Hand-over after visiting a university field-robotics group

They have a small workshop and build their own field equipment. They want a six-wheeled planetary rover prototype for driving trials on dry sand, gravel and loose stones. They need one this year, with no repeat planned.

**What it carries.** Field kit of 3 kg, all of it theirs:
- a pan-tilt network camera, 104 mm wide, hung from three M3 threads in its base
- a wireless access point, 112 x 105 x 27 mm
- a network switch, 101 x 94 x 26 mm
- a 12 V battery, 112 x 80 x 20 mm
- a camera supply, 64 x 80 x 24 mm

The lens must sit at least 300 mm above the ground with a free view ahead.

**What it does**
- Climbs a 90 mm step, and on level ground straddles a 90 mm stone.
- Keeps all six wheels pressing on rough ground, with about equal load on the flat.
- Turns on the spot.
- Drives at 0.08 m/s or faster.
- Runs 2 hours per charge from a 25.2 V lithium pack. They own a 29.4 V, 2 A charger and want to charge without taking the pack out.
- Has a hand stop that cuts power to the wheels but leaves the radio link alive.

**Limits**
- 700 mm long, 600 mm wide and 500 mm high over everything, with the wheels turned any way. It travels in a crate.
- 25 kg with the kit, because two people lift it.
- Grit must stay out of the drives. They don't drive in rain.

**Money.** They have 20,000 euros for materials, bought parts and outside work. Their own hours aren't counted. How it is made, and by whom, is open.

# The design

**What the ground asks of one wheel**

1. **Loads.** I size at the 25 kg limit: 245 N / 6 = 41 N per wheel. A 90 mm step is higher than the axle of a 110 mm wheel, so the wheel must pull itself up a steep face: 41 N x 0.055 m = 2.25 N m, plus about 0.1 N m of seal drag. For knocks I allow three times the load: 125 N upward, and 100 N sideways at a friction of 0.8. Turning a 76 mm wide tyre on the spot takes about 0.8 x 41 N x 0.019 m = 0.6 N m.

**Keeping six wheels loaded and the steering upright**

2. **Two parallelograms a side.** Six separately sprung wheels would each press only as hard as their spring is squeezed, so a wheel in a hollow would lose load. Single-arm bogies are simpler, but a 215 mm arm that lifts a wheel 90 mm leans its steering axis by 25°. Parallel links keep the steering posts parallel to the middle leg. At ±30° they give 215 x sin 30° = 107 mm of travel.

3. **Pivots two thirds out.** Each bogie pivots 143 mm from the middle pin and 72 mm from the corner pin. The corner wheel takes 143/215, two thirds of the bogie's load. The middle wheel gets one third from each bogie, so all six carry alike.

4. **A rocker with one swing link.** At full travel the two centre posts come 2 x 143 x (1 - cos 30°) = 38 mm closer. The rocker therefore carries the front post rigidly and the rear one through a 55.4 mm swing link.

5. **A crossbar differential.** It gives the body the mean pitch of both sides. Bevel gears would need a shaft across the body at the rocker axis, where the battery's front end lies, and cut gears for one rover. A flat bar on the tray, with two ball-ended rods to horns on the rockers, does the same. The horns are 59 mm long and the bar's arms 84 mm, so ±20° of rocker turns the bar about 14°, where it meets its stops.

**Drives inside the wheels, steering above them**

6. **Wheel drive.** Chains from the body would have to cross every suspension joint. A 32 mm planetary gear motor, rated 2.3 N m with a 4 N m peak, fits in a fixed tube inside the rim. The step's 2.35 N m lasts seconds. At 17 rpm the rover runs 0.098 m/s. A wheel hung on the 6 mm motor shaft would bend it with 100 N x 55 mm = 5.5 N m, about 260 MPa before the flat is counted. Two 40 x 52 x 7 bearings round the tube take this as 167 N each, and the shaft gives torque only. A felt ring is meant to keep grit out.

7. **Steering.** The motor gives 0.9 N m. An 18:41 gear pair raises that to 2 N m against 0.6 N m needed, which leaves reserve for a wheel wedged between stones. The pair also frees the shaft's top for an angle magnet. Turning on the spot needs atan(228/187) = 51°; the range is ±90°.

8. **Leg.** It reaches over the tyre, so the steering axis passes through the wheel's centre. A knock gives 125 x 48 + 100 x 87 = 14.7 N m at the upper screw row, at most 138 MPa in 6061-T6 (yield about 270).

**Carrying the knocks into the body**

9. **Links and pins.** At a corner post a knock gives 125 x 60 + 100 x 164 = 23.9 N m. The two pins, 38 mm apart, take it as 630 N along each. The upper link's thinnest section, 38 mm from the pin, sees about 120 MPa. Links are milled 6061-T6. Pins are tempered 42CrMo4 in flanged plastic bushes, which need no grease to collect sand.

10. **Rocker shaft.** A knocked middle wheel loads both corner wheels alike, so a side pushes up with 3 x 125 = 375 N. At the 15 mm journal that is 375 x 93 + 100 x 170 = 52 N m, or 157 MPa in stainless 303. The 6002 bearings, 21 mm apart, see about 2.9 kN at the outer one, over their static rating near 2.8 kN. They must become 6202 (near 3.7 kN), with the towers' bores, spacers and bore circlips to suit.

**A body set by battery and deck**

11. **Box.** The access point, switch and kit battery in a row take 279 mm, which sets a 356 x 200 mm deck. A folded or welded box would need bending or straightening for a single piece. I use flat laser-cut plates screwed to sawn bars and two milled bearing towers. The budget decides this, and rules out moulds and castings.

12. **Mast.** Two 20 mm slotted profiles and a crossbar hold the lens at about 341 mm.

13. **Power.** 6.1 A for 2 h at 85 % of the charge needs 14.4 Ah, so the pack is 15 Ah. It is charged through its own 3-pin jack, which fits none of the 12 V plugs. The stop button and a watchdog each open two relay contacts in series with the motors. There are no brakes, and on a slope only friction would then keep the rover from rolling onto someone below, so three more relays short the drive motors' windings whenever motor power is off. Computer and radio stay on; the camera goes off with the button. The kit runs on its own battery.

14. **Leads.** Most leave by the side windows, where a rubber-lined clamp keeps pull off the controllers' plugs. They follow the links and loop round the steering housings with slack for full travel.

**Making**
- Turned: rims, hubcaps, hub sleeves, drive hubs, motor tubes, pins, shafts. The two bearing seats in each hub sleeve are one bore, cut in one chucking.
- Milled: links, legs, corner posts, steering housings, gear cases, towers. Bush seats are cut in one set-up.
- Hobbed: steering shafts and pinions, hardened at the teeth.
- Laser-cut: rockers, floor, tray, panels, lid, gussets; battery straps and stops are also bent.
- Sawn: frame posts and mast profiles.
- Printed in nylon powder: motor covers in two hands.
- Etched: power board and deck board.
- Bought: tyres, gear motors, ten motor controllers, relays, bearings, bushes, rod ends, batteries, computer, converters, lamp.

**Assembly and service**
1. Build the wheels on their motor tubes, and the steering units in their housings.
2. Bond the pins; put links, middle legs and corners together as one set a side.
3. Screw towers, mast uprights and frame posts to the floor. Strap in the battery, then add the tray and the side panels.
4. Fit the rockers, join the differential rods and level the body.
5. Clamp the leads, add the end panels, and slide the bogies onto their pins.
6. Fit the lid, kit and camera. Tie the leads with the joints at full travel.

For service, unplug the body and mast leads on the deck and the supply lead at the camera, undo four screws and slide the lid off to the rear. A wheel comes off its leg with four screws, once its cover is off and its lead unplugged.

**Check against the brief**
- Payload 3 kg: met; the deck holds four units and the mast holds the camera. Even all 30 N spread over the lid's 313 mm span gives only about 9 MPa.
- Lens height: met, 341 mm with the lens looking level ahead. The view is free: on level ground no part before it rises above about 200 mm.
- 90 mm step: link travel (107 mm) suffices. The 2.35 N m needed is just over the motor's 2.3 N m rating and, for the seconds it lasts, well within its 4 N m peak. Grip is to be tested.
- Straddling a 90 mm stone on level ground: met, 118 mm under the floor's screw heads.
- Six wheels pressing on rough ground: met within ±30° at the links and ±20° at the rockers.
- Equal wheel load: met by the link ratio; the body's balance fore and aft is to be tested on scales.
- Turning on the spot: met, 51° needed of 90°.
- Speed: 0.098 m/s at rated motor speed, against 0.08 m/s asked; to be tested on sand.
- Run time: 12.75 Ah / 6.1 A = 2.1 h, and 2.2 h for the kit; currents are to be tested.
- Charging in place, and a stop with the radio alive: both met, the charging once their charger has the jack's M8 plug, which the parts list still lacks.
- Size: met. About 625 mm long over the lead loops, 504 mm wide over turned tyres, 437 mm high.
- Mass: met, 20 kg with the kit.
- Grit: felt at wheels and steering; to be tested. Sand can still enter by the motor covers' 2 mm drains, which must be closed, and by the openings in the side and rear panels, which need brush strips to shield the controllers.
- Budget: not costed. Flat plates, sawn bar, bought drives and the absence of tooling serve it, but the parts list must be priced against 20,000 euros before ordering.
- One this year: not shown; delivery times for bought parts and outside work must be asked.

Weak spots to settle before release:
- The rocker bearings are still 6002 in the model and must become 6202 (point 10).
- The lower link passes the steered leg by only about 3 mm at full travel; bush play and flex must be set against that.
- The swing link's plastic bushes may see about 52 MPa if a rear wheel is knocked sideways. If their maker allows less, bronze ones must replace them.

Still open:
- Shorted windings slow the rover on a slope but don't hold it, so it can still creep towards someone below. Before release, this slow creep must be tested on the steepest trial slope. If the rover moves, the drive motors need holding brakes, which aren't in the model yet.

design.py (build123d, millimetres) builds the pieces and their assembly, and ends with product, the parts list, where each made piece names the folder of its shop programs. Part 1 of 4:

FILE: design.py
"""Six-wheel research rover: two parallelogram bogies a side on an articulated rocker, a differential
between the sides, a drive in each wheel, four steered corners and a camera mast.
X points to the rover's right, Y forward (the mast end), Z up."""

import math
from collections import defaultdict

from build123d import *


UP = (Align.CENTER, Align.CENTER, Align.MIN)
DOWN = (Align.CENTER, Align.CENTER, Align.MAX)
CUT = Mode.SUBTRACT
PITCH = {2: 0.4, 3: 0.5, 4: 0.7, 5: 0.8, 6: 1.0, 8: 1.25}  # metric coarse threads
CLEAR = {2: 2.4, 3: 3.4, 4: 4.5, 5: 5.5, 6: 6.6, 8: 8.5}  # clearance holes
DRILL_POINT = 0.3  # height of a 118 degree point, in diameters
LEAD = 0.5  # lead-in chamfer of seats and spigots
SLIP, TIGHT = 0.04, 0.01  # play of a spigot in its bore, and interference of a bearing ring
MINIATURE_PLAY = 0.01  # a press fit would take up a miniature bearing's own play, so its rings slide into place
DOWEL_D, DOWEL_L, DOWEL_PROUD = 3.005, 10, 3  # ISO 8734, 3 m6
DOWEL_SEAT, DOWEL_SLIP = 2.98, 3.02  # reamed: a press fit in one piece, and a sliding fit in the other
SHAFT_FLAT, D_PLAY = 0.5, 0.03  # the flat on each gearhead's shaft, and its play in a broached bore

# ---- Layout
HALF_TRACK, AXLE_PITCH, WHEEL_R = 187, 228, 55

# ---- Wheel: z runs outboard from the tyre's middle, y is up
TYRE_HALF, TYRE_SHOULDER, STUD_H, STUD, STUD_ROWS, STUD_RINGS = 38, 52.5, 2, 2.6, 72, 15
RIM_R, RIM_BORE_R, WEB_Z0, WEB_Z1, WEB_HOLE_R = 46, 44, 31, 34, 10
CAP_TOP, CAP_WALL, CAP_FLAT_R, CAP_FOOT_R = 47, 2, 8, 41
WHEEL_BEARING = (40, 52, 7)  # 61808: bore, outside, width
WHEEL_SEAT, WHEEL_JOURNAL = WHEEL_BEARING[1] - 0.03, WHEEL_BEARING[0] - 0.02  # the turning outer rings are tight (N7), the standing inner rings slide (g6)
BEARING_Z, ABUT_R, TUBE_STEP_R = 20, 24.25, 21.5  # outer faces of the two bearings, and their shoulders
SLEEVE_R, SLEEVE_END, FLANGE_R, FLANGE_Z = 28, -22, 35, 28
HUB_SCREWS = [(31 * math.cos(math.radians(a)), 31 * math.sin(math.radians(a))) for a in (45, 135, 225, 315)]
FELT_SQUEEZE = 0.25  # 3 % of a soft felt, which drags about 0.1 N m
HUB_BOSS_R, HUB_BORE_END, STUB_M, STUB_END, STUB_RELIEF_R, HUB_WASHER_T = 9, 41.5, 8, 54, 3.2, 1.6
DRIVE_BUSH_D, DRIVE_BUSH_L, DRIVE_BUSH_GRIP, DRIVE_BUSH_DRILL, DRIVE_BUSH_MOUTH = 12, 12, 0.04, 4.8, 6.6  # the press fit holds over 14 N m
DISC_R, DISC_Z, FELT_R, FELT_T = 38, -44, 36, 4
MOTOR_FACE, TUBE_END, TUBE_BORE_R, MOTOR_PILOT_R = 21, 24, 16.25, 8
SNAP_GROOVE_R, SNAP_GROOVE_W = 19.25, 1.6  # for a snap ring SW 40
MOTOR_SCREWS = [(13, 0), (0, 13), (-13, 0), (0, -13)]  # M3 on the gearhead's 26 circle
GEARHEAD_R, GEARHEAD_L, DRIVE_MOTOR_R, DRIVE_L, DRIVE_SHAFT, DRIVE_SHAFT_L = 16, 40, 12, 75, 6, 20
LEG_W, LEG_T, LEG_END = 22, 8, 19  # the leg ends this far above the axle
LEG_SCREWS, LEG_DOWELS = [(x, y) for y in (24, 32) for x in (-6, 6)], [(0, 24), (0, 33)]
COVER_H, COVER_WALL, COVER_SCREWS, COVER_LEAD_X, COVER_SLOT_W, COVER_DRAIN = 14, 1.6, [(-26, -12), (26, -12)], 15.6, 5.2, 2
WHEEL_PLUG, WHEEL_PLUG_AT = (10, 18, 6), (22.5, 6)  # on the disc, under the cover

# ---- Steering: x runs outboard from the steering axis; heights are above the ground
HOUSING_R, HOUSING_BACK, HOUSING_Z0, HOUSING_Z1, HOUSING_CORNER, HOUSING_ROOF = 35, 34, 125, 192, 8, 2.5
CASE_R, CASE_BACK, CASE_CORNER, LEDGE, CASE_PLAY = 32.5, 27, 11, 1.5, 0.05
CASE_Z0, PLATE_Z0, PLATE_Z1, SEAT_LIP, FOOT_LIP_BORE, LIP_BORE = 124, 141.5, 149, 1.5, 29, 20
FOOT_BEARING, STEER_BEARING, PINION_BEARING = (20, 32, 7), (12, 24, 6), (8, 12, 3.5)  # 6804 under the gear, 6901 over it, MR128 on each side of the pinion
FOOT_SEAT, STEER_SEAT, PINION_SEAT = FOOT_BEARING[1] - TIGHT, STEER_BEARING[1] - TIGHT, PINION_BEARING[1] + MINIATURE_PLAY  # N7, N7 and H7
CASE_FLOOR, STEER_FLOAT = CASE_Z0 + SEAT_LIP + FOOT_BEARING[2], 0.2  # the float keeps the screws from loading the balls
STEER_FELT_R, STEER_FELT_T = 17.5, 2
MODULE, GEAR_TEETH, PINION_TEETH, BACKLASH, GEAR_Z0, GEAR_W = 0.8, 41, 18, 0.06, 133, 6
GEAR_CENTRES, MOTOR_ANGLE = MODULE * (GEAR_TEETH + PINION_TEETH) / 2, 234
PINION_AT = (GEAR_CENTRES * math.cos(math.radians(MOTOR_ANGLE)), GEAR_CENTRES * math.sin(math.radians(MOTOR_ANGLE)))
FOOT_COLLAR_R, SHAFT_COLLAR_R, PINION_COLLAR_R, PINION_DRILL, PINION_MOUTH = 11.5, 7.5, 4.6, 3, 4.2
GEAR_ROOM_AT, GEAR_ROOM_R, PINION_ROOM_R = (2, 0), 22, 11
STEER_MOTOR_R, STEER_MOTOR_L, STEER_SHAFT, STEER_SHAFT_L, STEER_PILOT, STEER_PCD = 11, 40, 4, 18, 10, 17
PLATE_SCREWS, PLATE_DOWELS = [(-17, 24), (20, -19)], [(-22, 11), (24, 14)]
CASE_SCREWS, CASE_SCREW_SUNK, HOUSING_BOSS_R, HOUSING_BLEND = [(6, 27), (6, -27)], 4.5, 4.5, 9.25  # they draw case and plate up against the housing's ledge
SENSOR_EAR, SENSOR_ANGLE, MAGNET_D, MAGNET_SUNK = 15, MOTOR_ANGLE - 90, 6, 2
MAGNET_SEAT, CUP_SEAT, CUP_H = MAGNET_D + 0.1, 9, 4  # a brass cup keeps the steel shaft out of the magnet's field
ARM_Z0, ARM_Z1, ARM_NOSE, ARM_FILLET, STOP_PIN, STOP_PIN_R = 113, 121.5, 12, 5.5, 4, 21
ARM_M, ARM_CBORE, ARM_DOWELS = 6, (11, 3.3), [(7, 0), (-7, 0)]  # one screw clamps the leg to the shaft's end, which stays shut to 24 N m
STEER_RANGE, STOP_SLOT_W, STOP_SLOT_DEPTH = 90, 5.5, 3
POST_T, POST_W, POST_Z0, POST_SCREWS = 19, 20, 128, [(135, 5), (157, 7), (171, 7)]  # each screw's height, and how deep its head is sunk
SOCKET_Y, SOCKET_Z, SOCKET_D, FLANK_SCREW = 16, 172, 9, (-18, 183)

# ---- Linkage: x from the rover's middle, y from the middle axle
LINK_X, LINK_T, LINK_CRANK, LINK_BOSS, LINK_NECK = 121, 12, 26, 32, 20  # inner face, thickness, and faces measured from it
LOWER_Z, UPPER_Z, LOWER_H, UPPER_H = 145, 183, 24, 16
MID_PIN, PIVOT_Y, BOGIE_RANGE = 13, 156, 30  # the pivots stand two thirds out, which loads all wheels alike
LINK_L, LINK_PIVOT, LINK_TAIL = AXLE_PITCH - MID_PIN, PIVOT_Y - MID_PIN, 10
LINK_JOGGLE, LINK_OUTER_STEPS, LINK_INNER_STEPS, LINK_POCKET, LINK_POCKET_DEPTH, LINK_BLEND = 105, (157, 177), (98, 127), (165, 203), 4, 4
LINK_BLENDS = list(zip((LINK_BOSS, LINK_NECK), LINK_OUTER_STEPS))  # the edges that the steered leg passes
BUSH_BORE, BUSH_OD, BUSH_FLANGE, BUSH_T, BUSH_L, END_PLAY = 6, 8, 12, 1, 6, 0.2
PIVOT_SEAT, PIVOT_CBORE = 26, 12.5
PIN_D, PIN_HEAD_D, PIN_HEAD_T, PIN_TAP, PIN_WASHER_T = 5.97, 10, 2, 7, 0.8  # all link pivots are solid pins
PLATE_PLAY = 0.5  # end play where the thickness of rolled plate counts
MID_X = HALF_TRACK + DISC_Z - LEG_T  # inboard face of the middle leg
MID_W, MID_T, FORK_GAP, FORK_FLOOR, MID_TOP = 42, 11, LINK_T + 2 * BUSH_T + END_PLAY, 124, 194
CHEEK_T, CHEEK_SLOT, FOOT_SCREWS = 9, 5.5, [(-12, 118.5), (12, 118.5)]
CHEEK_STEP_Z, CHEEK_STEP, CHEEK_GROOVE = 161, 2, 4  # the cheek is thinner above the step, and grooved from end to end
STOP_R = 5  # the stop sleeves touch the upper link at full droop and the lower link at full lift
_sin, _cos = math.sin(math.radians(BOGIE_RANGE)), math.cos(math.radians(BOGIE_RANGE))
STOP_Y = MID_PIN + ((UPPER_Z - LOWER_Z) * _cos - (UPPER_H + LOWER_H) / 2 - 2 * STOP_R) / (2 * _sin)
STOP_Z = LOWER_Z + (LOWER_H / 2 + STOP_R + _sin * (STOP_Y - MID_PIN)) / _cos
ROCKER_X, ROCKER_T, ROCKER_Z, ROCKER_HUB_R, ROCKER_BEAM, EYE_R = 108, 12, 170, 21, (150, 174), 10
ROCKER_SCREWS = [(13 * math.cos(math.radians(a)), 13 * math.sin(math.radians(a))) for a in (90, 210, 330)]
BOGIE_PIN_L = ROCKER_T + PIVOT_SEAT + 2 * BUSH_T + PLATE_PLAY
CORNER_PIN_L = POST_T - PIN_HEAD_T + FORK_GAP
CHEEK_SUNK = MID_T + FORK_GAP + CHEEK_T + END_PLAY - CORNER_PIN_L  # the same pin serves in the middle leg; its keeper seats on the pin and stays clear of the cheek
SWING_LEAN = LINK_PIVOT * (1 - _cos)  # half of what the two centre posts close up at full travel
SWING_TOP, SWING_DROP, SWING_T = (-101, 184), 52, 14  # the rocker's tail ends above the floor's underside
POST_BUSH, POST_GROOVE = (10, 12, 18), (9.6, 1.1)  # bore, outside, flange; DIN 471 ring 10
SWING_PIN_D, SWING_HEAD_D, SWING_GROOVE_Z = POST_BUSH[0] - 0.03, 14, ROCKER_T + SWING_T + 2 * BUSH_T + PLATE_PLAY
SWING_PIN_L = SWING_GROOVE_Z + POST_GROOVE[1] + 1.5
SWING_FOOT = (SWING_TOP[0] + SWING_LEAN, SWING_TOP[1] - SWING_DROP)
SWING_L = math.hypot(SWING_LEAN, SWING_DROP)

# ---- Body
BODY_HALF, BODY_REAR, BODY_FRONT, BODY_Z0, BODY_Z1, PANEL = 100, -176, 180, 120, 276, 2
INSIDE, PLATE, FLOOR_Z, TRAY_Z, LID_Z = BODY_HALF - PANEL, 3, 124, 204, BODY_Z1 - PANEL  # top of the floor, underside of the tray and the lid
BAR = 12  # frame posts
POST_YS = (BODY_REAR + PANEL + BAR / 2, 145)
FRAME_POSTS = [(s * (INSIDE - BAR / 2), y) for y in POST_YS for s in (1, -1)]
SIDE_SCREW_Z, END_SCREW_Z = (146, 244), (154, 252)
SIDE_WINDOW, REAR_WINDOW, REAR_NOTCH = (-32, 90, 150, 256), (-18, 4, 222, 268), (-28, 28, 192)
SWITCH_Z, TOGGLE_X, BUTTON_X, JACK_X, LAMP_Z, LAMP_SCREW_X = 262, (27, 44), 73, 13, 236, 30
JACK_THREAD, JACK_FLANGE, JACK_FACE, JACK_TAIL, JACK_CUP = 10, 13, 3, 12, 3  # circular connector M8 A: the 29.4 V charger's plug fits none of the deck's 12 V barrel sockets
JACK_MATE, JACK_CORE, JACK_DEEP, JACK_PCD = 8, 5.4, 7, 3.4
POLE_X = 2.4  # each switch has one pole for the rover and one for the field kit
TRAY_HALF, TRAY_YS, PILLARS = INSIDE - 0.5, (-160, 136), [(s * 88, y) for y in (-150, 126) for s in (1, -1)]
TRAY_SLOTS = [(0, -98, 26, 116), (0, 122, 110, 18)]  # cable ways
LID_HOLE, GROMMET_BORE = (-66, -138, 20), 15  # the switch lead's plug, 11.3 across its corners, passes through the grommet
LEAD_D, GRIP_Y, GRIP_Z, GRIP_PITCH = 4.5, 0, 251, 8  # the middle of the clamp in each side window, and the spacing of its leads
LEAD_EXITS = [GRIP_Y + k * GRIP_PITCH for k in (-1, 2, 1, 0, -2)]  # where each controller's lead lies in it
GRIP, GRIP_GAP = (42, 12, 3), 3  # two rubber strips, and what is left between them with the clamp shut: each lead sinks 0.75 into each, and holds about 60 N
GRIP_JAW, GRIP_NOTCH = GRIP_GAP / 2 + GRIP[2], GRIP[0] + 4  # the jaws' faces, from the leads' middle, and the room for the strips to bulge
GRIP_L, GRIP_LUG, GRIP_BAR_T, GRIP_SCREW, GRIP_H, GRIP_STUDS, STUD_L = 66, 10, 6, 28, 19, [(-14, 13), (14, 13)], 20
REAR_TIE, MID_TIE_X, MID_TIE_Z, LEG_TIE_Z, TIE_W, TIE_T = (24, 226), MID_X + 3, 120, 99, 3.6, 1.1
ARCH_TIE, ARCH_CROWN, ARCH_FOOT = (76, 202), (106, 225), (137, 204)  # y and z of the front leads' service loop, from the tie over the rocker to the upper link
ROCKER_BEARING = (15, 32, 9)  # 6002
ROCKER_SEAT, ROCKER_JOURNAL_R = ROCKER_BEARING[1] - TIGHT, (ROCKER_BEARING[0] - 0.01) / 2  # N7 and g6: the shaft only rocks, and slides in by hand, so no pressing force crosses the balls
TOWER_X0, TOWER_X1, TOWER_W, TOWER_LIP, TOWER_LIP_BORE, TOWER_RING_X = 62, INSIDE, 44, 2, 28, 94
TOWER_SIDE_SCREWS = [(15, 143), (-15, 143)]  # through these the side panels carry the body's ends
TOWER_GROOVE, TOWER_SCREWS = (33.7, 1.3), [(70, -12), (90, 12)]  # groove for a DIN 472 ring 32
TOWER_DOWELS = [(x, -y) for x, y in TOWER_SCREWS]  # they set the toe of a side
DOWEL_SLOT_L = 4  # the floor takes the outer dowel in a hole and the inner in a slot that points at it, so their distance needs no close tolerance
SHAFT_FLANGE_R, SHAFT_FLANGE_T, SHAFT_STEP_R, SHAFT_PILOT, SHAFT_END, SHAFT_GROOVE = 18, 6, 10, 10, 60, (14.3, 1.1)  # DIN 471 ring 15
DIFF_Y, DIFF_ARM, DIFF_W, ROCKER_RANGE = 80, 84, 18, 20
DIFF_STOP_X, DIFF_STOP_R, DIFF_STOP_H = 68, 8, 14
DIFF_WASHER_T, DIFF_FLANGE_R, DIFF_FLANGE_T = 2, 20, 6
DIFF_SCREWS = [(15 * math.cos(math.radians(a)), 15 * math.sin(math.radians(a))) for a in (90, 210, 330)]
DIFF_Z = TRAY_Z + PLATE + DIFF_WASHER_T + BUSH_T
DIFF_GROOVE_Z = DIFF_Z + ROCKER_T + BUSH_T + PLATE_PLAY - TRAY_Z
BALL_W, BALL_D, ROD_END_L, BAR_SPACER = 8, 11.1, 27, 3  # rod ends M5
ROD_Z = DIFF_Z + ROCKER_T + BAR_SPACER + BALL_W / 2


def diff_stop_y(rocker_angle):
    """Where a stop must stand to meet the differential bar at that angle of the right rocker."""
    horn, a = ROD_Z - ROCKER_Z, math.radians(rocker_angle)
    ahead, drop = DIFF_Y + horn * math.sin(a), horn * (1 - math.cos(a))
    swing = math.atan2(DIFF_ARM, ahead) - math.asin((2 * DIFF_ARM ** 2 + ahead ** 2 + drop ** 2 - DIFF_Y ** 2) / (2 * DIFF_ARM * math.hypot(DIFF_ARM, ahead)))
    return DIFF_Y + DIFF_STOP_X * abs(math.tan(swing)) + (DIFF_W / 2 + DIFF_STOP_R) / math.cos(swing)


# ---- Mast and camera
PROFILE, PROFILE_CORE, PROFILE_TAP, SLOT_LIP = 20, 4.2, 14, 1.6  # profile 20, slot 6
PROFILE_SLOT = [(3.1, 0), (3.1, SLOT_LIP), (5.6, SLOT_LIP), (5.6, 3.3), (2.8, 6.1)]  # half width, depth
MAST_X, MAST_Y, MAST_TOP, GUSSET_SCREW_Z = 83, BODY_FRONT - PANEL - PROFILE / 2, 426, (397, 417)
CROSSBAR_AT, CAMERA_TILT = (184, 424), 20
GUSSET_WINDOWS = [[(-7, -5), (8, 5), (-7, 5)], [(-1.5, -5), (13.5, -5), (13.5, 5)]]  # from midway between its two screws in the upright
CROSSBAR_HALF = MAST_X - PROFILE / 2 - PLATE
CAMERA_HALF, CAMERA_REAR, CAMERA_T, PAN_Y, HEAD_Z, HEAD_R, HEAD_W = 52, -66, 32, 6, -78, 46, 48
BRACKET_SCREW_X, BRACKET_BLEND, CAMERA_SCREWS = 38, 3, [(-41, -42), (41, -42), (0, 49)]

# ---- Electrics
CONTROLLERS = [(s * 50, -140 + 24 * k) for s in (1, -1) for k in range(5)]
CONTROLLER, CONTROLLER_SCREW, CONTROLLER_EAR_T = (55, 20, 36), 31, 3
BATTERY, BATTERY_Y = (76, 154, 68), -75  # seven by three cells 21700, lying across, in a sleeve that holds its sizes to 1 mm
BATTERY_PLUG, BATTERY_PLUG_AT = (24, 16, 8), (-14, 54)  # x and z on the pack's rear face, behind the notch
BATTERY_FOAM, BATTERY_GAP = (60, 40, 5), 3.5  # only foam touches the pack, on all six sides; it is squeezed 30 %, or 20 to 40 % by the pack's tolerance
BATTERY_Z, CLINCH_HOLE, STANDOFF_FLATS = FLOOR_Z + BATTERY_GAP, 5.4, 7
STRAP_T, STRAP_W, STRAP_YS, STRAP_SCREW_X = 1.5, BATTERY_FOAM[1], (BATTERY_Y - 40, BATTERY_Y + 40), 53
STRAP_HALF, STRAP_H, STRAP_BEND_R, STRAP_FOOT = BATTERY[0] / 2 + BATTERY_GAP, BATTERY[2] + 2 * BATTERY_GAP, 1.5, 7  # inside
ANGLE_W, ANGLE_H, ANGLE_FOOT, ANGLE_CORNER, ANGLE_SCREWS = BATTERY_FOAM[0], 45, 18, 4, [(-16, 11), (16, 11)]  # the stop before the pack and the one behind it, measured from the padded face
PC104, PC104_HOLES = (3.55, 3.775), [(0.2, 0.2), (3.35, 0.2), (0.35, 3.575), (3.25, 3.575)]  # the PC/104 outline and its holes, in inches
COMPUTER_Y, COMPUTER_SCREWS = 100, [(25.4 * (x - PC104[0] / 2), 25.4 * (y - PC104[1] / 2)) for x, y in PC104_HOLES]
CONVERTERS, CONVERTER_SCREW, IMU_AT, IMU_SCREW = [(79, -85), (-79, -85)], 30, (-70, 60), 24
BOARD_T, STANDOFF = 1.6, 6
POWER_BOARD, POWER_BOARD_Y, POWER_HOLES = (120, 70), 12, [(x, y) for x in (-55, 55) for y in (-30, 30)]
POWER_PLUGS = {"J1": (24, -27), "J2": (-8, -27), "J3": (40, -27), "J4": (-45, 27), "J5": (-34, 27), "J6": (8, -27), "J7": (-24, -27), "J8": (-40, -27), "J9": (52, -12), "J10": (-52, -12)}
SHORTING_RELAY, SHORTING_RELAYS = (29, 12.7, 15.7), [(30, y) for y in (-2, 12, 26)]
DECK_BOARD, DECK_BOARD_AT, DECK_HOLES = (32, 92), (-80, 0), [(0, -41), (0, 41)]
DECK_PLUG_Y, DECK_FEED_Y = (-22, -9, 4, 17), 30
PATCH_TIE, FEED_TIE = (102, 254), (-40, 250)  # inside the right panel for the computer's patch lead, inside the rear one for the deck's switch lead
TIE_PAD_AT = (112, 256)  # outside the right panel, for the camera's patch lead
PAD_T = 2  # the pads under the deck units, as fitted
DECK_Z = BODY_Z1 + PAD_T
RADIO, RADIO_AT, ANTENNA_Y, ANTENNA_H, ANTENNA_ELBOW = (112, 105, 27), (32, -108), -27, 80, 30
RADIO_INLET_Y, RADIO_LAMP_X, RADIO_LAMP_YS = 28, 44, (-18, -6, 6, 18)
NETWORK, NETWORK_AT, PORT_YS = (101, 94, 26), (45, -6), (-32, -16, 0, 16, 32)
PACK, PACK_AT, SUPPLY, SUPPLY_AT = (112, 80, 20), (36, 96), (64, 80, 24), (-58, 98)
PORT = (11.8, 8.4, 13)  # 8-pin modular socket: width, height, depth

# ---- Half sections of the turned pieces, as (radius, z)
_seat, _tube = WHEEL_SEAT / 2, WHEEL_JOURNAL / 2
RIM_SECTION = [(RIM_BORE_R + LEAD, -TYRE_HALF), (RIM_R - LEAD, -TYRE_HALF), (RIM_R, -TYRE_HALF + LEAD), (RIM_R, TYRE_HALF - LEAD), (RIM_R - LEAD, TYRE_HALF),
               (RIM_BORE_R + LEAD, TYRE_HALF), (RIM_BORE_R, TYRE_HALF - LEAD), (RIM_BORE_R, WEB_Z1), (WEB_HOLE_R, WEB_Z1), (WEB_HOLE_R, WEB_Z0 + LEAD),
               (WEB_HOLE_R + LEAD, WEB_Z0), (RIM_BORE_R, WEB_Z0), (RIM_BORE_R, -TYRE_HALF + LEAD)]
HUBCAP_SECTION = [(CAP_FOOT_R, WEB_Z1), (RIM_BORE_R - 0.1 - LEAD, WEB_Z1), (RIM_BORE_R - 0.1, WEB_Z1 + LEAD), (RIM_BORE_R - 0.1, TYRE_HALF), (CAP_FLAT_R, CAP_TOP),
                  (CLEAR[STUB_M] / 2, CAP_TOP), (CLEAR[STUB_M] / 2, CAP_TOP - CAP_WALL), (CAP_FLAT_R + 1, CAP_TOP - CAP_WALL), (CAP_FOOT_R, TYRE_HALF - 1)]
SLEEVE_SECTION = [(ABUT_R, SLEEVE_END), (SLEEVE_R - LEAD, SLEEVE_END), (SLEEVE_R, SLEEVE_END + LEAD), (SLEEVE_R, BEARING_Z), (FLANGE_R, BEARING_Z), (FLANGE_R, FLANGE_Z - LEAD),
                  (FLANGE_R - LEAD, FLANGE_Z), (_seat + LEAD, FLANGE_Z), (_seat, FLANGE_Z - LEAD), (_seat, -BEARING_Z), (ABUT_R, -BEARING_Z)]
DRIVE_HUB_SECTION = [(ABUT_R, BEARING_Z), (_seat - SLIP / 2 - LEAD, BEARING_Z), (_seat - SLIP / 2, BEARING_Z + LEAD), (_seat - SLIP / 2, FLANGE_Z), (FLANGE_R, FLANGE_Z), (FLANGE_R, WEB_Z0),
                     (WEB_HOLE_R - SLIP / 2, WEB_Z0), (WEB_HOLE_R - SLIP / 2, WEB_Z1 - LEAD), (WEB_HOLE_R - SLIP / 2 - LEAD, WEB_Z1), (HUB_BOSS_R, WEB_Z1), (HUB_BOSS_R, CAP_TOP - CAP_WALL),
                     (STUB_M / 2, CAP_TOP - CAP_WALL), (STUB_M / 2, STUB_END - 0.8), (STUB_M / 2 - 0.8, STUB_END), (0, STUB_END), (0, HUB_BORE_END), (DRIVE_BUSH_D / 2, HUB_BORE_END),
                     (DRIVE_BUSH_D / 2, FLANGE_Z + LEAD), (DRIVE_BUSH_D / 2 + LEAD, FLANGE_Z), (ABUT_R, FLANGE_Z)]
_bush = (DRIVE_BUSH_D + DRIVE_BUSH_GRIP) / 2
DRIVE_BUSH_SECTION = [(DRIVE_BUSH_MOUTH / 2, 0), (_bush, 0), (_bush, DRIVE_BUSH_L - LEAD), (_bush - LEAD, DRIVE_BUSH_L), (DRIVE_BUSH_DRILL / 2, DRIVE_BUSH_L),
                      (DRIVE_BUSH_DRILL / 2, (DRIVE_BUSH_MOUTH - DRIVE_BUSH_DRILL) / 2)]
TUBE_SECTION = [(TUBE_BORE_R + LEAD, DISC_Z), (DISC_R - LEAD, DISC_Z), (DISC_R, DISC_Z + LEAD), (DISC_R, -TYRE_HALF), (FELT_R, -TYRE_HALF), (FELT_R, FELT_T - TYRE_HALF),
                (TUBE_STEP_R, FELT_T - TYRE_HALF), (TUBE_STEP_R, -BEARING_Z), (_tube, -BEARING_Z), (_tube, TUBE_END - LEAD), (_tube - LEAD, TUBE_END),
                (MOTOR_PILOT_R, TUBE_END), (MOTOR_PILOT_R, MOTOR_FACE), (TUBE_BORE_R, MOTOR_FACE), (TUBE_BORE_R, DISC_Z + LEAD)]
GEAR_TIP_R, PINION_TIP_R = MODULE * (GEAR_TEETH + 2) / 2, MODULE * (PINION_TEETH + 2) / 2
FOOT_JOURNAL_R, STEER_JOURNAL_R, PINION_JOURNAL_R = (FOOT_BEARING[0] + TIGHT) / 2, (STEER_BEARING[0] + TIGHT) / 2, (PINION_BEARING[0] - MINIATURE_PLAY) / 2  # k5, k5 and g6
STEER_TOP, PINION_TOP, PINION_FOOT = PLATE_Z0 + STEER_BEARING[2] - GEAR_Z0, PLATE_Z0 + PINION_BEARING[2] - GEAR_Z0, CASE_FLOOR - PINION_BEARING[2] - GEAR_Z0
_end, _collar, _under, _over = ARM_Z1 - GEAR_Z0, CASE_FLOOR + STEER_FLOAT - GEAR_Z0, CASE_FLOOR - GEAR_Z0, PLATE_Z0 - GEAR_Z0
STEER_SECTION = [(0, _end), (FOOT_JOURNAL_R - 0.3, _end), (FOOT_JOURNAL_R, _end + 0.3), (FOOT_JOURNAL_R, _collar), (FOOT_COLLAR_R, _collar), (FOOT_COLLAR_R + 1, 0), (GEAR_TIP_R, 0),
                 (GEAR_TIP_R, GEAR_W), (SHAFT_COLLAR_R + 1, GEAR_W), (SHAFT_COLLAR_R, GEAR_W + 1), (SHAFT_COLLAR_R, _over), (STEER_JOURNAL_R, _over),
                 (STEER_JOURNAL_R, STEER_TOP - LEAD), (STEER_JOURNAL_R - LEAD, STEER_TOP), (0, STEER_TOP)]
PINION_SECTION = [(PINION_DRILL / 2, PINION_FOOT), (PINION_JOURNAL_R - 0.3, PINION_FOOT), (PINION_JOURNAL_R, PINION_FOOT + 0.3), (PINION_JOURNAL_R, _under), (PINION_COLLAR_R, _under),
                  (PINION_COLLAR_R + 1, 0), (PINION_TIP_R, 0), (PINION_TIP_R, GEAR_W), (PINION_COLLAR_R + 1, GEAR_W), (PINION_COLLAR_R, GEAR_W + 1), (PINION_COLLAR_R, _over),
                  (PINION_JOURNAL_R, _over), (PINION_JOURNAL_R, PINION_TOP - 0.3), (PINION_JOURNAL_R - 0.3, PINION_TOP), (PINION_MOUTH / 2, PINION_TOP), (PINION_MOUTH / 2, _over), (PINION_DRILL / 2, _over)]
_axle, _pilot = ROCKER_JOURNAL_R, (SHAFT_PILOT - SLIP) / 2
ROCKER_SHAFT_SECTION = [(r, x - ROCKER_X) for r, x in [
    (0, SHAFT_END), (_axle - LEAD, SHAFT_END), (_axle, SHAFT_END + LEAD), (_axle, TOWER_RING_X), (SHAFT_STEP_R, TOWER_RING_X), (SHAFT_STEP_R, ROCKER_X - SHAFT_FLANGE_T),
    (SHAFT_FLANGE_R, ROCKER_X - SHAFT_FLANGE_T), (SHAFT_FLANGE_R, ROCKER_X), (_pilot, ROCKER_X), (_pilot, ROCKER_X + 6 - LEAD), (_pilot - LEAD, ROCKER_X + 6), (0, ROCKER_X + 6)]]
SHAFT_GROOVE_Z = TOWER_X0 + TOWER_LIP - SHAFT_GROOVE[1] - ROCKER_X
_post, _post_top, _cup = (POST_BUSH[0] - SLIP) / 2, DIFF_GROOVE_Z + POST_GROOVE[1] + 2, (CUP_SEAT - SLIP) / 2
DIFF_POST_SECTION = [(0, -DIFF_FLANGE_T), (DIFF_FLANGE_R - LEAD, -DIFF_FLANGE_T), (DIFF_FLANGE_R, LEAD - DIFF_FLANGE_T), (DIFF_FLANGE_R, 0), (_post, 0), (_post, _post_top - LEAD),
                     (_post - LEAD, _post_top), (0, _post_top)]
CUP_SECTION = [(0, 0), (_cup - 0.3, 0), (_cup, 0.3), (_cup, CUP_H), (MAGNET_SEAT / 2, CUP_H), (MAGNET_SEAT / 2, CUP_H - MAGNET_SUNK), (0, CUP_H - MAGNET_SUNK)]


def pin_section(length, d=PIN_D, head_d=PIN_HEAD_D):
    head, r = head_d / 2, d / 2
    return [(0, -PIN_HEAD_T), (head - 0.3, -PIN_HEAD_T), (head, 0.3 - PIN_HEAD_T), (head, 0), (r, 0), (r, length - 0.3), (r - 0.3, length), (0, length)]


def sleeve_section(bore_r, outer_r, length, edge=0.3):
    return [(bore_r, 0), (outer_r - edge, 0), (outer_r, edge), (outer_r, length - edge), (outer_r - edge, length), (bore_r, length)]


WHEEL_SPACER_SECTION = sleeve_section(ABUT_R, _seat - 0.05, 2 * (BEARING_Z - WHEEL_BEARING[2]))
TOWER_SPACER_SECTION = sleeve_section(TOWER_LIP_BORE / 2, ROCKER_BEARING[1] / 2 - 0.05, TOWER_RING_X - TOWER_X0 - TOWER_LIP - 2 * ROCKER_BEARING[2])
STOP_SECTION = sleeve_section(2.1, STOP_R, FORK_GAP)
SWING_PIN_SECTION = pin_section(SWING_PIN_L, SWING_PIN_D, SWING_HEAD_D)
DIFF_STOP_SECTION = sleeve_section(2.6, DIFF_STOP_R, DIFF_STOP_H)


# ======================================================================== Features that recur
def half_section(points):
    with BuildSketch(Plane.XZ) as section:
        Polygon(*points, align=None)
    return section.sketch


def facing(point, normal):
    """A place on a face, with z out of the metal."""
    return Plane(origin=point, z_dir=normal).location


def drilled(d, depth):
    """A blind hole that ends in the drill's point, at each active location."""
    Cylinder(d / 2, depth, align=DOWN, mode=CUT)
    with Locations((0, 0, -depth)):
        Cone(0, d / 2, DRILL_POINT * d, align=DOWN, mode=CUT)


def tapped(m, depth):
    """A blind thread, drilled three pitches deeper."""
    Cylinder(m / 2, depth, align=DOWN, mode=CUT)
    drilled(m - PITCH[m], depth + 3 * PITCH[m])


def dowel_seat():
    """A blind reamed hole for a dowel that is pressed in."""
    drilled(DOWEL_SEAT, DOWEL_L - DOWEL_PROUD + 1)


def bored(d, depth, lead=0.0):
    """A flat-bottomed or through hole, with a lead-in if it is a seat."""
    Cylinder(d / 2, depth, align=DOWN, mode=CUT)
    if lead:
        Cone(d / 2, d / 2 + lead, lead, align=DOWN, mode=CUT)


def block(x0, x1, y0, y1, z0, z1, mode=Mode.ADD):
    with Locations(((x0 + x1) / 2, (y0 + y1) / 2, (z0 + z1) / 2)):
        Box(abs(x1 - x0), abs(y1 - y0), abs(z1 - z0), mode=mode)


def holes(points, d):
    with Locations(*points):
        Circle(d / 2, mode=CUT)


def window(u0, u1, v0, v1, radius):
    with Locations(((u0 + u1) / 2, (v0 + v1) / 2)):
        RectangleRounded(u1 - u0, v1 - v0, radius, mode=CUT)


def strut(a, b, width):
    """A bar with round ends between two centres."""
    with Locations(((a[0] + b[0]) / 2, (a[1] + b[1]) / 2)):
        SlotCenterToCenter(math.dist(a, b), width, rotation=math.degrees(math.atan2(b[1] - a[1], b[0] - a[0])))


def inside_corners(face):
    """The sharp concave corners of an outline."""
    ring = [Vector(0.2, 0).rotate(Axis.Z, 15 * k + 7) for k in range(24)]
    return [v for v in face.outer_wire().vertices() if sum(face.is_inside(Vector(v) + r) for r in ring) > 13]


def d_outline(radius, back, corner):
    """Round outboard, square inboard."""
    with BuildSketch() as outline:
        with BuildLine():
            Polyline((0, radius), (-back, radius), (-back, -radius), (0, -radius))
            ThreePointArc((0, -radius), (radius, 0), (0, radius))
        make_face()
        fillet(outline.vertices().group_by(Axis.X)[0], corner)
    return outline.sketch


def d_bore(shaft):
    """The bore for a gearhead's shaft, with its flat toward +x."""
    r = (shaft + D_PLAY) / 2
    with BuildSketch() as bore:
        Circle(r)
        with Locations((r - SHAFT_FLAT, 0)):
            Rectangle(r, 2 * r, align=(Align.MIN, Align.CENTER), mode=CUT)
    return bore.sketch


def ring_groove(z, d, width):
    """A groove round a shaft that lies along z."""
    with Locations((0, 0, z)):
        Cylinder(d, width, align=UP, mode=CUT)
        Cylinder(d / 2, width, align=UP)


def tooth_gaps(teeth):
    """What the hob takes out: 20 degree involutes, with a tooth on +x."""
    pitch_r = MODULE * teeth / 2
    base_r, root_r, out_r = pitch_r * math.cos(math.radians(20)), pitch_r - 1.25 * MODULE, pitch_r + 1.3 * MODULE
    involute = lambda r: math.tan(a := math.acos(min(base_r / r, 1))) - a
    half = lambda r: (math.pi * MODULE + BACKLASH) / (4 * pitch_r) - involute(pitch_r) + involute(r)
    point = lambda r, side: (r * math.cos(half(r)), side * r * math.sin(half(r)))
    start_r = max(base_r, root_r + 0.3 * MODULE)
    with BuildSketch() as gap:
        with BuildLine():
            for side in (1, -1):
                ThreePointArc(point(start_r, side), point(pitch_r, side), point(out_r, side))
            Line(point(out_r, 1), point(out_r, -1))
            Polyline(point(start_r, 1), (root_r, 0.7 * point(root_r, 1)[1]), (root_r, 0.7 * point(root_r, -1)[1]), point(start_r, -1))
        make_face()
    with BuildSketch() as gaps:
        with PolarLocations(0, teeth, start_angle=180 / teeth):
            add(gap.sketch)
    return gaps.sketch


# ======================================================================== Wheel
def make_rim():
    with BuildPart() as rim:
        revolve(half_section(RIM_SECTION), Axis.Z)
        with Locations(*[(x, y, WEB_Z1) for x, y in HUB_SCREWS]):
            bored(CLEAR[4], WEB_Z1 - WEB_Z0)
    return rim.part


def make_hubcap():
    with BuildPart() as cap:
        revolve(half_section(HUBCAP_SECTION), Axis.Z)
    return cap.part


def make_hub_sleeve():
    with BuildPart() as sleeve:
        revolve(half_section(SLEEVE_SECTION), Axis.Z)  # seat 52 N7 for two 61808
        with Locations(*[(x, y, FLANGE_Z) for x, y in HUB_SCREWS]):
            bored(4, FLANGE_Z - BEARING_Z)
    return sleeve.part


def make_wheel_spacer():
    with BuildPart() as spacer:
        revolve(half_section(WHEEL_SPACER_SECTION), Axis.Z)
    return spacer.part


def make_drive_hub():
    with BuildPart() as hub:
        revolve(half_section(DRIVE_HUB_SECTION), Axis.Z)
        ring_groove(CAP_TOP - CAP_WALL, 2 * STUB_RELIEF_R, CAP_WALL)  # thread relief
        with Locations(*[(x, y, WEB_Z0) for x, y in HUB_SCREWS]):
            bored(CLEAR[4], WEB_Z0 - FLANGE_Z)
    return hub.part


def make_drive_bush():  # pressed into the drive hub; it slides on the gearhead's shaft and is driven by the whole flat
    with BuildPart() as bush:
        revolve(half_section(DRIVE_BUSH_SECTION), Axis.Z)
        extrude(d_bore(DRIVE_SHAFT), amount=DRIVE_BUSH_L, dir=(0, 0, 1), mode=CUT)
    return bush.part


def make_motor_tube():  # its flange is the wheel's inboard disc
    with BuildPart() as tube:
        revolve(half_section(TUBE_SECTION), Axis.Z)
        with BuildSketch(Plane.XY.offset(BEARING_Z)):
            Circle(TUBE_STEP_R)
            Circle(SNAP_GROOVE_R, mode=CUT)
        extrude(amount=SNAP_GROOVE_W, mode=CUT)
        with Locations(*[(x, y, TUBE_END) for x, y in MOTOR_SCREWS]):
            bored(CLEAR[3], TUBE_END - MOTOR_FACE)
        for m, points in ((4, LEG_SCREWS), (3, COVER_SCREWS)):
            with Locations(*[(x, y, FELT_T - TYRE_HALF) for x, y in points]):
                bored(m, FELT_T - TYRE_HALF - DISC_Z)
        with Locations(*[facing((x, y, DISC_Z), (0, 0, -1)) for x, y in LEG_DOWELS]):
            dowel_seat()
    return tube.part


def make_wheel_felt():  # soft wool felt, SAE F-11; it brushes the rim's bore and keeps grit out
    with BuildPart() as felt:
        with BuildSketch():
            Circle(RIM_BORE_R + FELT_SQUEEZE)
            Circle(FELT_R, mode=CUT)
        extrude(amount=FELT_T)
    return felt.part


def make_motor_cover():
    w, knee, crown = COVER_WALL, 9, 24
    with BuildPart() as cover:
        revolve(half_section([(0, 0), (DISC_R, 0), (DISC_R - 2, knee), (crown, COVER_H), (0, COVER_H)]), Axis.Z)
        fillet(cover.edges().filter_by(GeomType.CIRCLE).group_by(Axis.Z)[1], 4)
        with BuildPart(mode=CUT):
            revolve(half_section([(0, 0), (DISC_R - w, 0), (DISC_R - 2 - w, knee - 1.2), (crown - 0.5, COVER_H - w), (0, COVER_H - w)]), Axis.Z)
            block(-LEG_W / 2 - 0.4 - w, LEG_W / 2 + 0.4 + w, LEG_END - 0.4 - w, DISC_R, 0, COVER_H, CUT)
            with Locations(*COVER_SCREWS):
                Cylinder(4.8, COVER_H, align=UP, mode=CUT)
        block(-LEG_W / 2 - 0.4, LEG_W / 2 + 0.4, LEG_END - 0.4, DISC_R, 0, COVER_H, CUT)
        with Locations(*[(x, y, COVER_H) for x, y in COVER_SCREWS]):
            bored(CLEAR[3], COVER_H)
            bored(6.4, COVER_H - 3)
        with BuildSketch(Plane.XZ):  # the lead's slot is open toward the disc, so the cover lifts off it
            with Locations((COVER_LEAD_X, 0)):
                SlotOverall(2 * LEAD_D + 0.4, COVER_SLOT_W, rotation=90)
        extrude(amount=DISC_R, dir=(0, 1, 0), mode=CUT)
        with Locations(facing((0, -DISC_R, 0), (0, -1, 0))):  # drain
            bored(COVER_DRAIN, 2 * w)
    return cover.part


def make_mirrored_motor_cover():  # for the wheels whose lead comes down the leg's other edge
    with BuildPart() as cover:
        add(make_motor_cover())
        mirror(about=Plane.YZ, mode=Mode.REPLACE)
    return cover.part


# ======================================================================== Steering
def make_steering_housing():
    height, ledge = HOUSING_Z1 - HOUSING_Z0, PLATE_Z1 - HOUSING_Z0
    with BuildPart() as housing:
        extrude(d_outline(HOUSING_R, HOUSING_BACK, HOUSING_CORNER), amount=height, dir=(0, 0, 1))
        chamfer(housing.edges().group_by(Axis.Z)[-1], 1)
        extrude(d_outline(CASE_R, CASE_BACK, CASE_CORNER), amount=ledge, dir=(0, 0, 1), mode=CUT)
        with BuildSketch():  # the motor's room, with a boss for each of the case's screws
            add(d_outline(CASE_R - LEDGE, CASE_BACK - LEDGE, CASE_CORNER - LEDGE))
            holes(CASE_SCREWS, 2 * HOUSING_BOSS_R)
            offset(amount=-HOUSING_BLEND)
            offset(amount=HOUSING_BLEND)
        extrude(amount=height - HOUSING_ROOF, dir=(0, 0, 1), mode=CUT)
        with Locations(*[facing((x, y, ledge), (0, 0, -1)) for x, y in CASE_SCREWS]):
            tapped(4, 11)
        for d, y, z in (*[(4, 0, z) for z, _ in POST_SCREWS], (SOCKET_D, SOCKET_Y, SOCKET_Z)):
            with Locations(facing((-HOUSING_BACK, y, z - HOUSING_Z0), (-1, 0, 0))):
                bored(d, 12)
        with Locations(*[facing((FLANK_SCREW[0], k * HOUSING_R, FLANK_SCREW[1] - HOUSING_Z0), (0, k, 0)) for k in (1, -1)]):  # M3 for cable clips
            bored(3, 6)
    return housing.part


def case_outline():
    return d_outline(CASE_R - CASE_PLAY, CASE_BACK - CASE_PLAY, CASE_CORNER)

def make_gear_case():
    height, floor = PLATE_Z0 - CASE_Z0, CASE_FLOOR - CASE_Z0
    overrun = math.degrees(2 * math.asin((STOP_SLOT_W - STOP_PIN) / 4 / STOP_PIN_R))
    with BuildPart() as case:
        extrude(case_outline(), amount=height, dir=(0, 0, 1))
        with BuildSketch(Plane.XY.offset(floor)):
            with Locations(GEAR_ROOM_AT):
                Circle(GEAR_ROOM_R)
            with Locations(PINION_AT):
                Circle(PINION_ROOM_R)
        extrude(amount=height, mode=CUT)
        with Locations((0, 0, floor)):
            bored(FOOT_SEAT, FOOT_BEARING[2], 0.3)
            bored(FOOT_LIP_BORE, floor)
        with Locations((*PINION_AT, floor)):
            bored(PINION_SEAT, PINION_BEARING[2], 0.3)
            bored(STEER_PILOT, PINION_BEARING[2] + 0.5)  # clears the inner ring
        with BuildSketch():  # the stop pin meets its ends 3 degrees past the range
            with BuildLine(mode=Mode.PRIVATE):
                reach = STEER_RANGE + 3 - overrun
                path = CenterArc((0, 0), STOP_PIN_R, 180 - reach, 2 * reach)
            SlotArc(path, STOP_SLOT_W)
        extrude(amount=STOP_SLOT_DEPTH, mode=CUT)
        with Locations(*[(x, y, height) for x, y in PLATE_SCREWS]):
            tapped(3, 7)
        with Locations(*[(x, y, height) for x, y in PLATE_DOWELS]):
            dowel_seat()
        with Locations(*[facing((x, y, 0), (0, 0, -1)) for x, y in CASE_SCREWS]):
            bored(CLEAR[4], height)
            bored(7.5, CASE_SCREW_SUNK)
    return case.part


def make_motor_plate():
    height = PLATE_Z1 - PLATE_Z0
    with BuildPart() as plate:
        extrude(case_outline(), amount=height, dir=(0, 0, 1))
        with Locations(Rot(180, 0, 0)):
            bored(STEER_SEAT, STEER_BEARING[2], LEAD)
            bored(LIP_BORE, height)
        with Locations(facing((*PINION_AT, 0), (0, 0, -1))):
            bored(PINION_SEAT, PINION_BEARING[2] + STEER_FLOAT, 0.3)
            bored(STEER_PILOT, height)  # H7
        with Locations(PINION_AT):
            with PolarLocations(STEER_PCD / 2, 3, start_angle=MOTOR_ANGLE):
                Cylinder(CLEAR[2] / 2, height, align=UP, mode=CUT)
        for d, points in ((CLEAR[3], PLATE_SCREWS), (CLEAR[4], CASE_SCREWS), (DOWEL_SLIP, PLATE_DOWELS)):
            with Locations(*points):
                Cylinder(d / 2, height, align=UP, mode=CUT)
        with PolarLocations(SENSOR_EAR, 2, start_angle=SENSOR_ANGLE):
            Cylinder(1, height, align=UP, mode=CUT)
    return plate.part


def make_steering_shaft():  # the gear is cut on it
    with BuildPart() as shaft:
        revolve(half_section(STEER_SECTION), Axis.Z)
        extrude(tooth_gaps(GEAR_TEETH), amount=GEAR_W, dir=(0, 0, 1), mode=CUT)
        with Locations((0, 0, STEER_TOP)):
            drilled(CUP_SEAT, CUP_H)
        with Locations(facing((0, 0, ARM_Z1 - GEAR_Z0), (0, 0, -1))):
            tapped(ARM_M, 9)
        with Locations(*[facing((x, y, ARM_Z1 - GEAR_Z0), (0, 0, -1)) for x, y in ARM_DOWELS]):
            dowel_seat()
    return shaft.part


def make_magnet_cup():
    with BuildPart() as cup:
        revolve(half_section(CUP_SECTION), Axis.Z)
    return cup.part


def make_pinion():  # it runs in two bearings of its own and slides on the gearhead's shaft, which gives it torque only
    with BuildPart() as pinion:
        revolve(half_section(PINION_SECTION), Axis.Z)
        extrude(tooth_gaps(PINION_TEETH), amount=GEAR_W, dir=(0, 0, 1), mode=CUT)
        extrude(d_bore(STEER_SHAFT), amount=PINION_TOP, both=True, mode=CUT)
    return pinion.part


def make_steering_felt():  # stuck under the gear case, it brushes the shaft
    with BuildPart() as felt:
        with BuildSketch():
            Circle(STEER_FELT_R)
            Circle(FOOT_BEARING[0] / 2 - FELT_SQUEEZE, mode=CUT)
        extrude(amount=STEER_FELT_T)
    return felt.part


def make_corner_leg():  # the origin is the wheel's centre
    back, under, top = DISC_Z - LEG_T, ARM_Z0 - WHEEL_R, ARM_Z1 - WHEEL_R
    with BuildPart() as leg:
        with BuildSketch(Plane.XZ) as side:
            Polygon((back, LEG_END), (DISC_Z, LEG_END), (DISC_Z, under), (ARM_NOSE, under), (ARM_NOSE, top), (back, top), align=None)
            fillet(side.vertices().sort_by_distance((DISC_Z, under))[0], ARM_FILLET)
            fillet(side.vertices().sort_by_distance((back, top))[0], ARM_FILLET + LEG_T)
        extrude(amount=LEG_W / 2, both=True)
        with Locations(facing((0, 0, under), (0, 0, -1))):
            bored(CLEAR[ARM_M], top - under)
            bored(*ARM_CBORE)
        with Locations(*[(x, y, top) for x, y in ARM_DOWELS]):
            drilled(DOWEL_SLIP, DOWEL_PROUD + 1)
        with Locations((-STOP_PIN_R, 0, top)):
            bored(STOP_PIN, top - under)
        for d, points in ((CLEAR[4], LEG_SCREWS), (DOWEL_SLIP, LEG_DOWELS)):
            with Locations(*[facing((back, y, z), (-1, 0, 0)) for y, z in points]):
                bored(d, LEG_T)
    return leg.part


def make_corner_post():  # the origin is on the link's side, at the lower pin
    with BuildPart() as post:
        with BuildSketch(Plane.YZ):
            with Locations((0, (POST_Z0 + HOUSING_Z1) / 2 - LOWER_Z)):
                RectangleRounded(POST_W, HOUSING_Z1 - POST_Z0, 2)
        extrude(amount=POST_T)
        with Locations(*[facing((POST_T, 0, z - LOWER_Z), (1, 0, 0)) for z in (LOWER_Z, UPPER_Z)]):
            bored(BUSH_BORE, POST_T)  # H7
            bored(PIN_HEAD_D + 0.5, PIN_HEAD_T)
        for z, sunk in POST_SCREWS:
            with Locations(facing((0, 0, z - LOWER_Z), (-1, 0, 0))):
                bored(CLEAR[4], POST_T)
                bored(8, sunk)
    return post.part


# ======================================================================== Linkage
def link(height):
    """A cranked parallel link; the origin is the middle pin's axis, in the plane of the inner face."""
    outer, end = LINK_CRANK + LINK_T, LINK_L + LINK_TAIL
    with BuildPart() as bar:
        with BuildSketch() as plan:
            Polygon((LINK_CRANK, -height), (outer, -height), (outer, LINK_JOGGLE), (LINK_BOSS, LINK_JOGGLE + outer - LINK_BOSS),
                    (LINK_BOSS, LINK_OUTER_STEPS[0]), (LINK_NECK, LINK_OUTER_STEPS[0]), (LINK_NECK, LINK_OUTER_STEPS[1]), (LINK_T, LINK_OUTER_STEPS[1]),
                    (LINK_T, end), (0, end), (0, LINK_INNER_STEPS[1]), (LINK_NECK, LINK_INNER_STEPS[1]), (LINK_NECK, LINK_INNER_STEPS[0]),
                    (LINK_CRANK, LINK_INNER_STEPS[0]), align=None)
            fillet([plan.vertices().sort_by_distance(corner)[0] for corner in LINK_BLENDS], LINK_BLEND)
        extrude(amount=height / 2, both=True)
        with BuildSketch(Plane.YZ) as side:
            Rectangle(end, height, align=(Align.MIN, Align.CENTER))
            fillet(side.vertices().group_by(Axis.X)[-1], 3)
            Circle(height / 2)
        extrude(amount=outer, mode=Mode.INTERSECT)
        with BuildSketch(Plane.YZ):
            with Locations((sum(LINK_POCKET) / 2, 0)):
                RectangleRounded(LINK_POCKET[1] - LINK_POCKET[0], height - 6, 3.5)
        extrude(amount=LINK_POCKET_DEPTH, mode=CUT)
        for y, x0, x1 in ((0, LINK_CRANK, outer), (LINK_PIVOT, 0, PIVOT_SEAT), (LINK_L, 0, LINK_T)):  # bush seats 8 H7
            with Locations(facing((x1, y, 0), (1, 0, 0)), facing((x0, y, 0), (-1, 0, 0))):
                bored(BUSH_OD, x1 - x0, 0.3)
        with Locations(facing((LINK_BOSS, LINK_PIVOT, 0), (1, 0, 0))):
            bored(PIVOT_CBORE, LINK_BOSS - PIVOT_SEAT)
    return bar.part


def pivot_pin(length):  # the origin is under its head; a screw and washer in its end keep the link on
    with BuildPart() as pin:
        revolve(half_section(pin_section(length)), Axis.Z)
        with Locations((0, 0, length)):
            tapped(3, PIN_TAP)
    return pin.part


def make_bogie_pin():
    return pivot_pin(BOGIE_PIN_L)


def make_corner_pin():  # for both ends of a link: in the corner posts and in the middle leg
    return pivot_pin(CORNER_PIN_L)


def make_swing_pin():  # the origin is under its head; a circlip keeps the swing link on
    with BuildPart() as pin:
        revolve(half_section(SWING_PIN_SECTION), Axis.Z)
        ring_groove(SWING_GROOVE_Z, *POST_GROOVE)
    return pin.part


def make_lower_link():
    return link(LOWER_H)


def make_upper_link():
    return link(UPPER_H)


MID_PINS = [(y, z) for z in (LOWER_Z, UPPER_Z) for y in (MID_PIN, -MID_PIN)]
MID_STOPS = [(STOP_Y, STOP_Z), (-STOP_Y, STOP_Z)]


def make_middle_leg():  # the origin is on its inboard face, on the ground
    neck, low = ARM_Z0 - (MID_W - LEG_W) / 2, WHEEL_R + LEG_END
    with BuildPart() as leg:
        with BuildSketch(Plane.YZ) as face:
            Polygon((-LEG_W / 2, low), (LEG_W / 2, low), (LEG_W / 2, neck), (MID_W / 2, ARM_Z0), (MID_W / 2, MID_TOP), (-MID_W / 2, MID_TOP),
                    (-MID_W / 2, ARM_Z0), (-LEG_W / 2, neck), align=None)
            fillet([v for v in face.vertices() if abs(v.Y - neck) < 0.1], 8)
            fillet(face.vertices().group_by(Axis.Y)[-1], 2)
        extrude(amount=MID_T)
        block(LEG_T, MID_T, -MID_W, MID_W, low, ARM_Z0, CUT)
        block(MID_T, MID_T + FORK_GAP, -MID_W / 2, MID_W / 2, ARM_Z0, FORK_FLOOR)
        with Locations(*[facing((0, y, z), (-1, 0, 0)) for y, z in MID_PINS]):
            bored(BUSH_BORE, MID_T, LEAD)  # H7
        with Locations(*[facing((MID_T, y, z), (1, 0, 0)) for y, z in MID_STOPS]):
            bored(4, MID_T)
        with Locations(*[facing((MID_T + FORK_GAP, y, z), (1, 0, 0)) for y, z in FOOT_SCREWS]):
            tapped(4, 12)
        for d, points in ((CLEAR[4], LEG_SCREWS), (DOWEL_SLIP, LEG_DOWELS)):
            with Locations(*[facing((LEG_T, y, WHEEL_R + z), (1, 0, 0)) for y, z in points]):
                bored(d, LEG_T)
    return leg.part


def make_middle_cheek():  # closes the fork
    with BuildPart() as cheek:
        with BuildSketch(Plane.YZ):
            with Locations((0, (ARM_Z0 + MID_TOP) / 2)):
                RectangleRounded(MID_W, MID_TOP - ARM_Z0, 2)
            with Locations((0, (FORK_FLOOR + UPPER_Z) / 2 + 4)):
                SlotOverall(UPPER_Z - FORK_FLOOR, CHEEK_SLOT, rotation=90, mode=CUT)
        extrude(amount=CHEEK_T)
        block(CHEEK_T - CHEEK_STEP, CHEEK_T, -MID_W, MID_W, CHEEK_STEP_Z, MID_TOP, CUT)
        block(CHEEK_T - CHEEK_GROOVE, CHEEK_T, -CHEEK_SLOT / 2, CHEEK_SLOT / 2, ARM_Z0, MID_TOP, CUT)
        with Locations(*[facing((0, y, z), (-1, 0, 0)) for y, z in MID_PINS]):
            bored(BUSH_BORE, CHEEK_T, LEAD)  # H7
        with Locations(*[facing((CHEEK_T, y, z), (1, 0, 0)) for y, z in MID_PINS]):
            bored(11, CHEEK_SUNK)
        with Locations(*[facing((CHEEK_T, y, z), (1, 0, 0)) for y, z in MID_STOPS + FOOT_SCREWS]):
            bored(CLEAR[4], CHEEK_T)
    return cheek.part


def make_stop_sleeve():
    with BuildPart() as sleeve:
        revolve(half_section(STOP_SECTION), Axis.Z)
    return sleeve.part


def make_rocker():  # in the flat: x is forward, y is height; front centre post, beam, horn and tail
    hub = (0, ROCKER_Z)
    with BuildPart() as rocker:
        with BuildSketch() as flat:
            strut((PIVOT_Y, LOWER_Z), (PIVOT_Y, UPPER_Z), 2 * EYE_R)
            with Locations((PIVOT_Y / 2, sum(ROCKER_BEAM) / 2)):
                Rectangle(PIVOT_Y, ROCKER_BEAM[1] - ROCKER_BEAM[0])
            strut(hub, (0, ROD_Z), 2 * EYE_R)
            strut(hub, SWING_FOOT, 2 * EYE_R)
            with Locations(hub):
                Circle(ROCKER_HUB_R + 1)
            fillet(inside_corners(flat.face()), 4)
            holes([(PIVOT_Y, LOWER_Z), (PIVOT_Y, UPPER_Z)], BUSH_BORE)  # H7
            holes([SWING_FOOT], POST_BUSH[0])  # H7
            holes([(0, ROD_Z)], 5)
            holes([hub], SHAFT_PILOT)
            holes([(x, ROCKER_Z + y) for x, y in ROCKER_SCREWS], CLEAR[4])
        extrude(amount=ROCKER_T)
    return rocker.part


def make_centre_post():  # the rear one, in the flat
    with BuildPart() as post:
        with BuildSketch() as flat:
            strut((-PIVOT_Y, LOWER_Z), (-PIVOT_Y, UPPER_Z), 2 * EYE_R)
            strut((-PIVOT_Y, (LOWER_Z + UPPER_Z) / 2), SWING_TOP, 2 * EYE_R)
            fillet(inside_corners(flat.face()), 3)
            holes([(-PIVOT_Y, LOWER_Z), (-PIVOT_Y, UPPER_Z)], BUSH_BORE)  # H7
            holes([SWING_TOP], POST_BUSH[0])  # H7
        extrude(amount=ROCKER_T)
    return post.part


def make_swing_link():  # the rocker's articulation
    with BuildPart() as swing:
        with BuildSketch():
            strut((0, 0), (SWING_L, 0), 2 * EYE_R)
        extrude(amount=SWING_T)
        with Locations(*[facing((x, 0, z), (0, 0, way)) for x in (0, SWING_L) for z, way in ((0, -1), (SWING_T, 1))]):
            bored(POST_BUSH[1], SWING_T, 0.3)  # H7
    return swing.part


def make_rocker_shaft():
    with BuildPart() as shaft:
        revolve(half_section(ROCKER_SHAFT_SECTION), Axis.Z)
        ring_groove(SHAFT_GROOVE_Z, *SHAFT_GROOVE)
        with Locations(*ROCKER_SCREWS):
            bored(4, SHAFT_FLANGE_T)
    return shaft.part


def make_tower():  # the origin is on the rocker's axis, in its outboard face
    depth = TOWER_X1 - TOWER_X0
    with BuildPart() as tower:
        with BuildSketch(Plane.YZ):
            with Locations((0, (FLOOR_Z + TRAY_Z) / 2 - ROCKER_Z)):
                RectangleRounded(TOWER_W, TRAY_Z - FLOOR_Z, 2)
        extrude(amount=-depth)
        with Locations(facing((0, 0, 0), (1, 0, 0))):
            bored(ROCKER_SEAT, depth - TOWER_LIP, LEAD)
            bored(TOWER_LIP_BORE, depth)
            with Locations((0, 0, TOWER_RING_X - TOWER_X1)):
                Cylinder(TOWER_GROOVE[0] / 2, TOWER_GROOVE[1], align=UP, mode=CUT)
        with Locations(*[facing((x - TOWER_X1, y, z - ROCKER_Z), (0, 0, way)) for x, y in TOWER_SCREWS for z, way in ((FLOOR_Z, -1), (TRAY_Z, 1))]):
            tapped(5, 11)
        with Locations(*[facing((x - TOWER_X1, y, FLOOR_Z - ROCKER_Z), (0, 0, -1)) for x, y in TOWER_DOWELS]):
            dowel_seat()
        with Locations(*[facing((0, y, z - ROCKER_Z), (1, 0, 0)) for y, z in TOWER_SIDE_SCREWS]):
            tapped(4, 10)
    return tower.part


def make_tower_spacer():
    with BuildPart() as spacer:
        revolve(half_section(TOWER_SPACER_SECTION), Axis.Z)
    return spacer.part
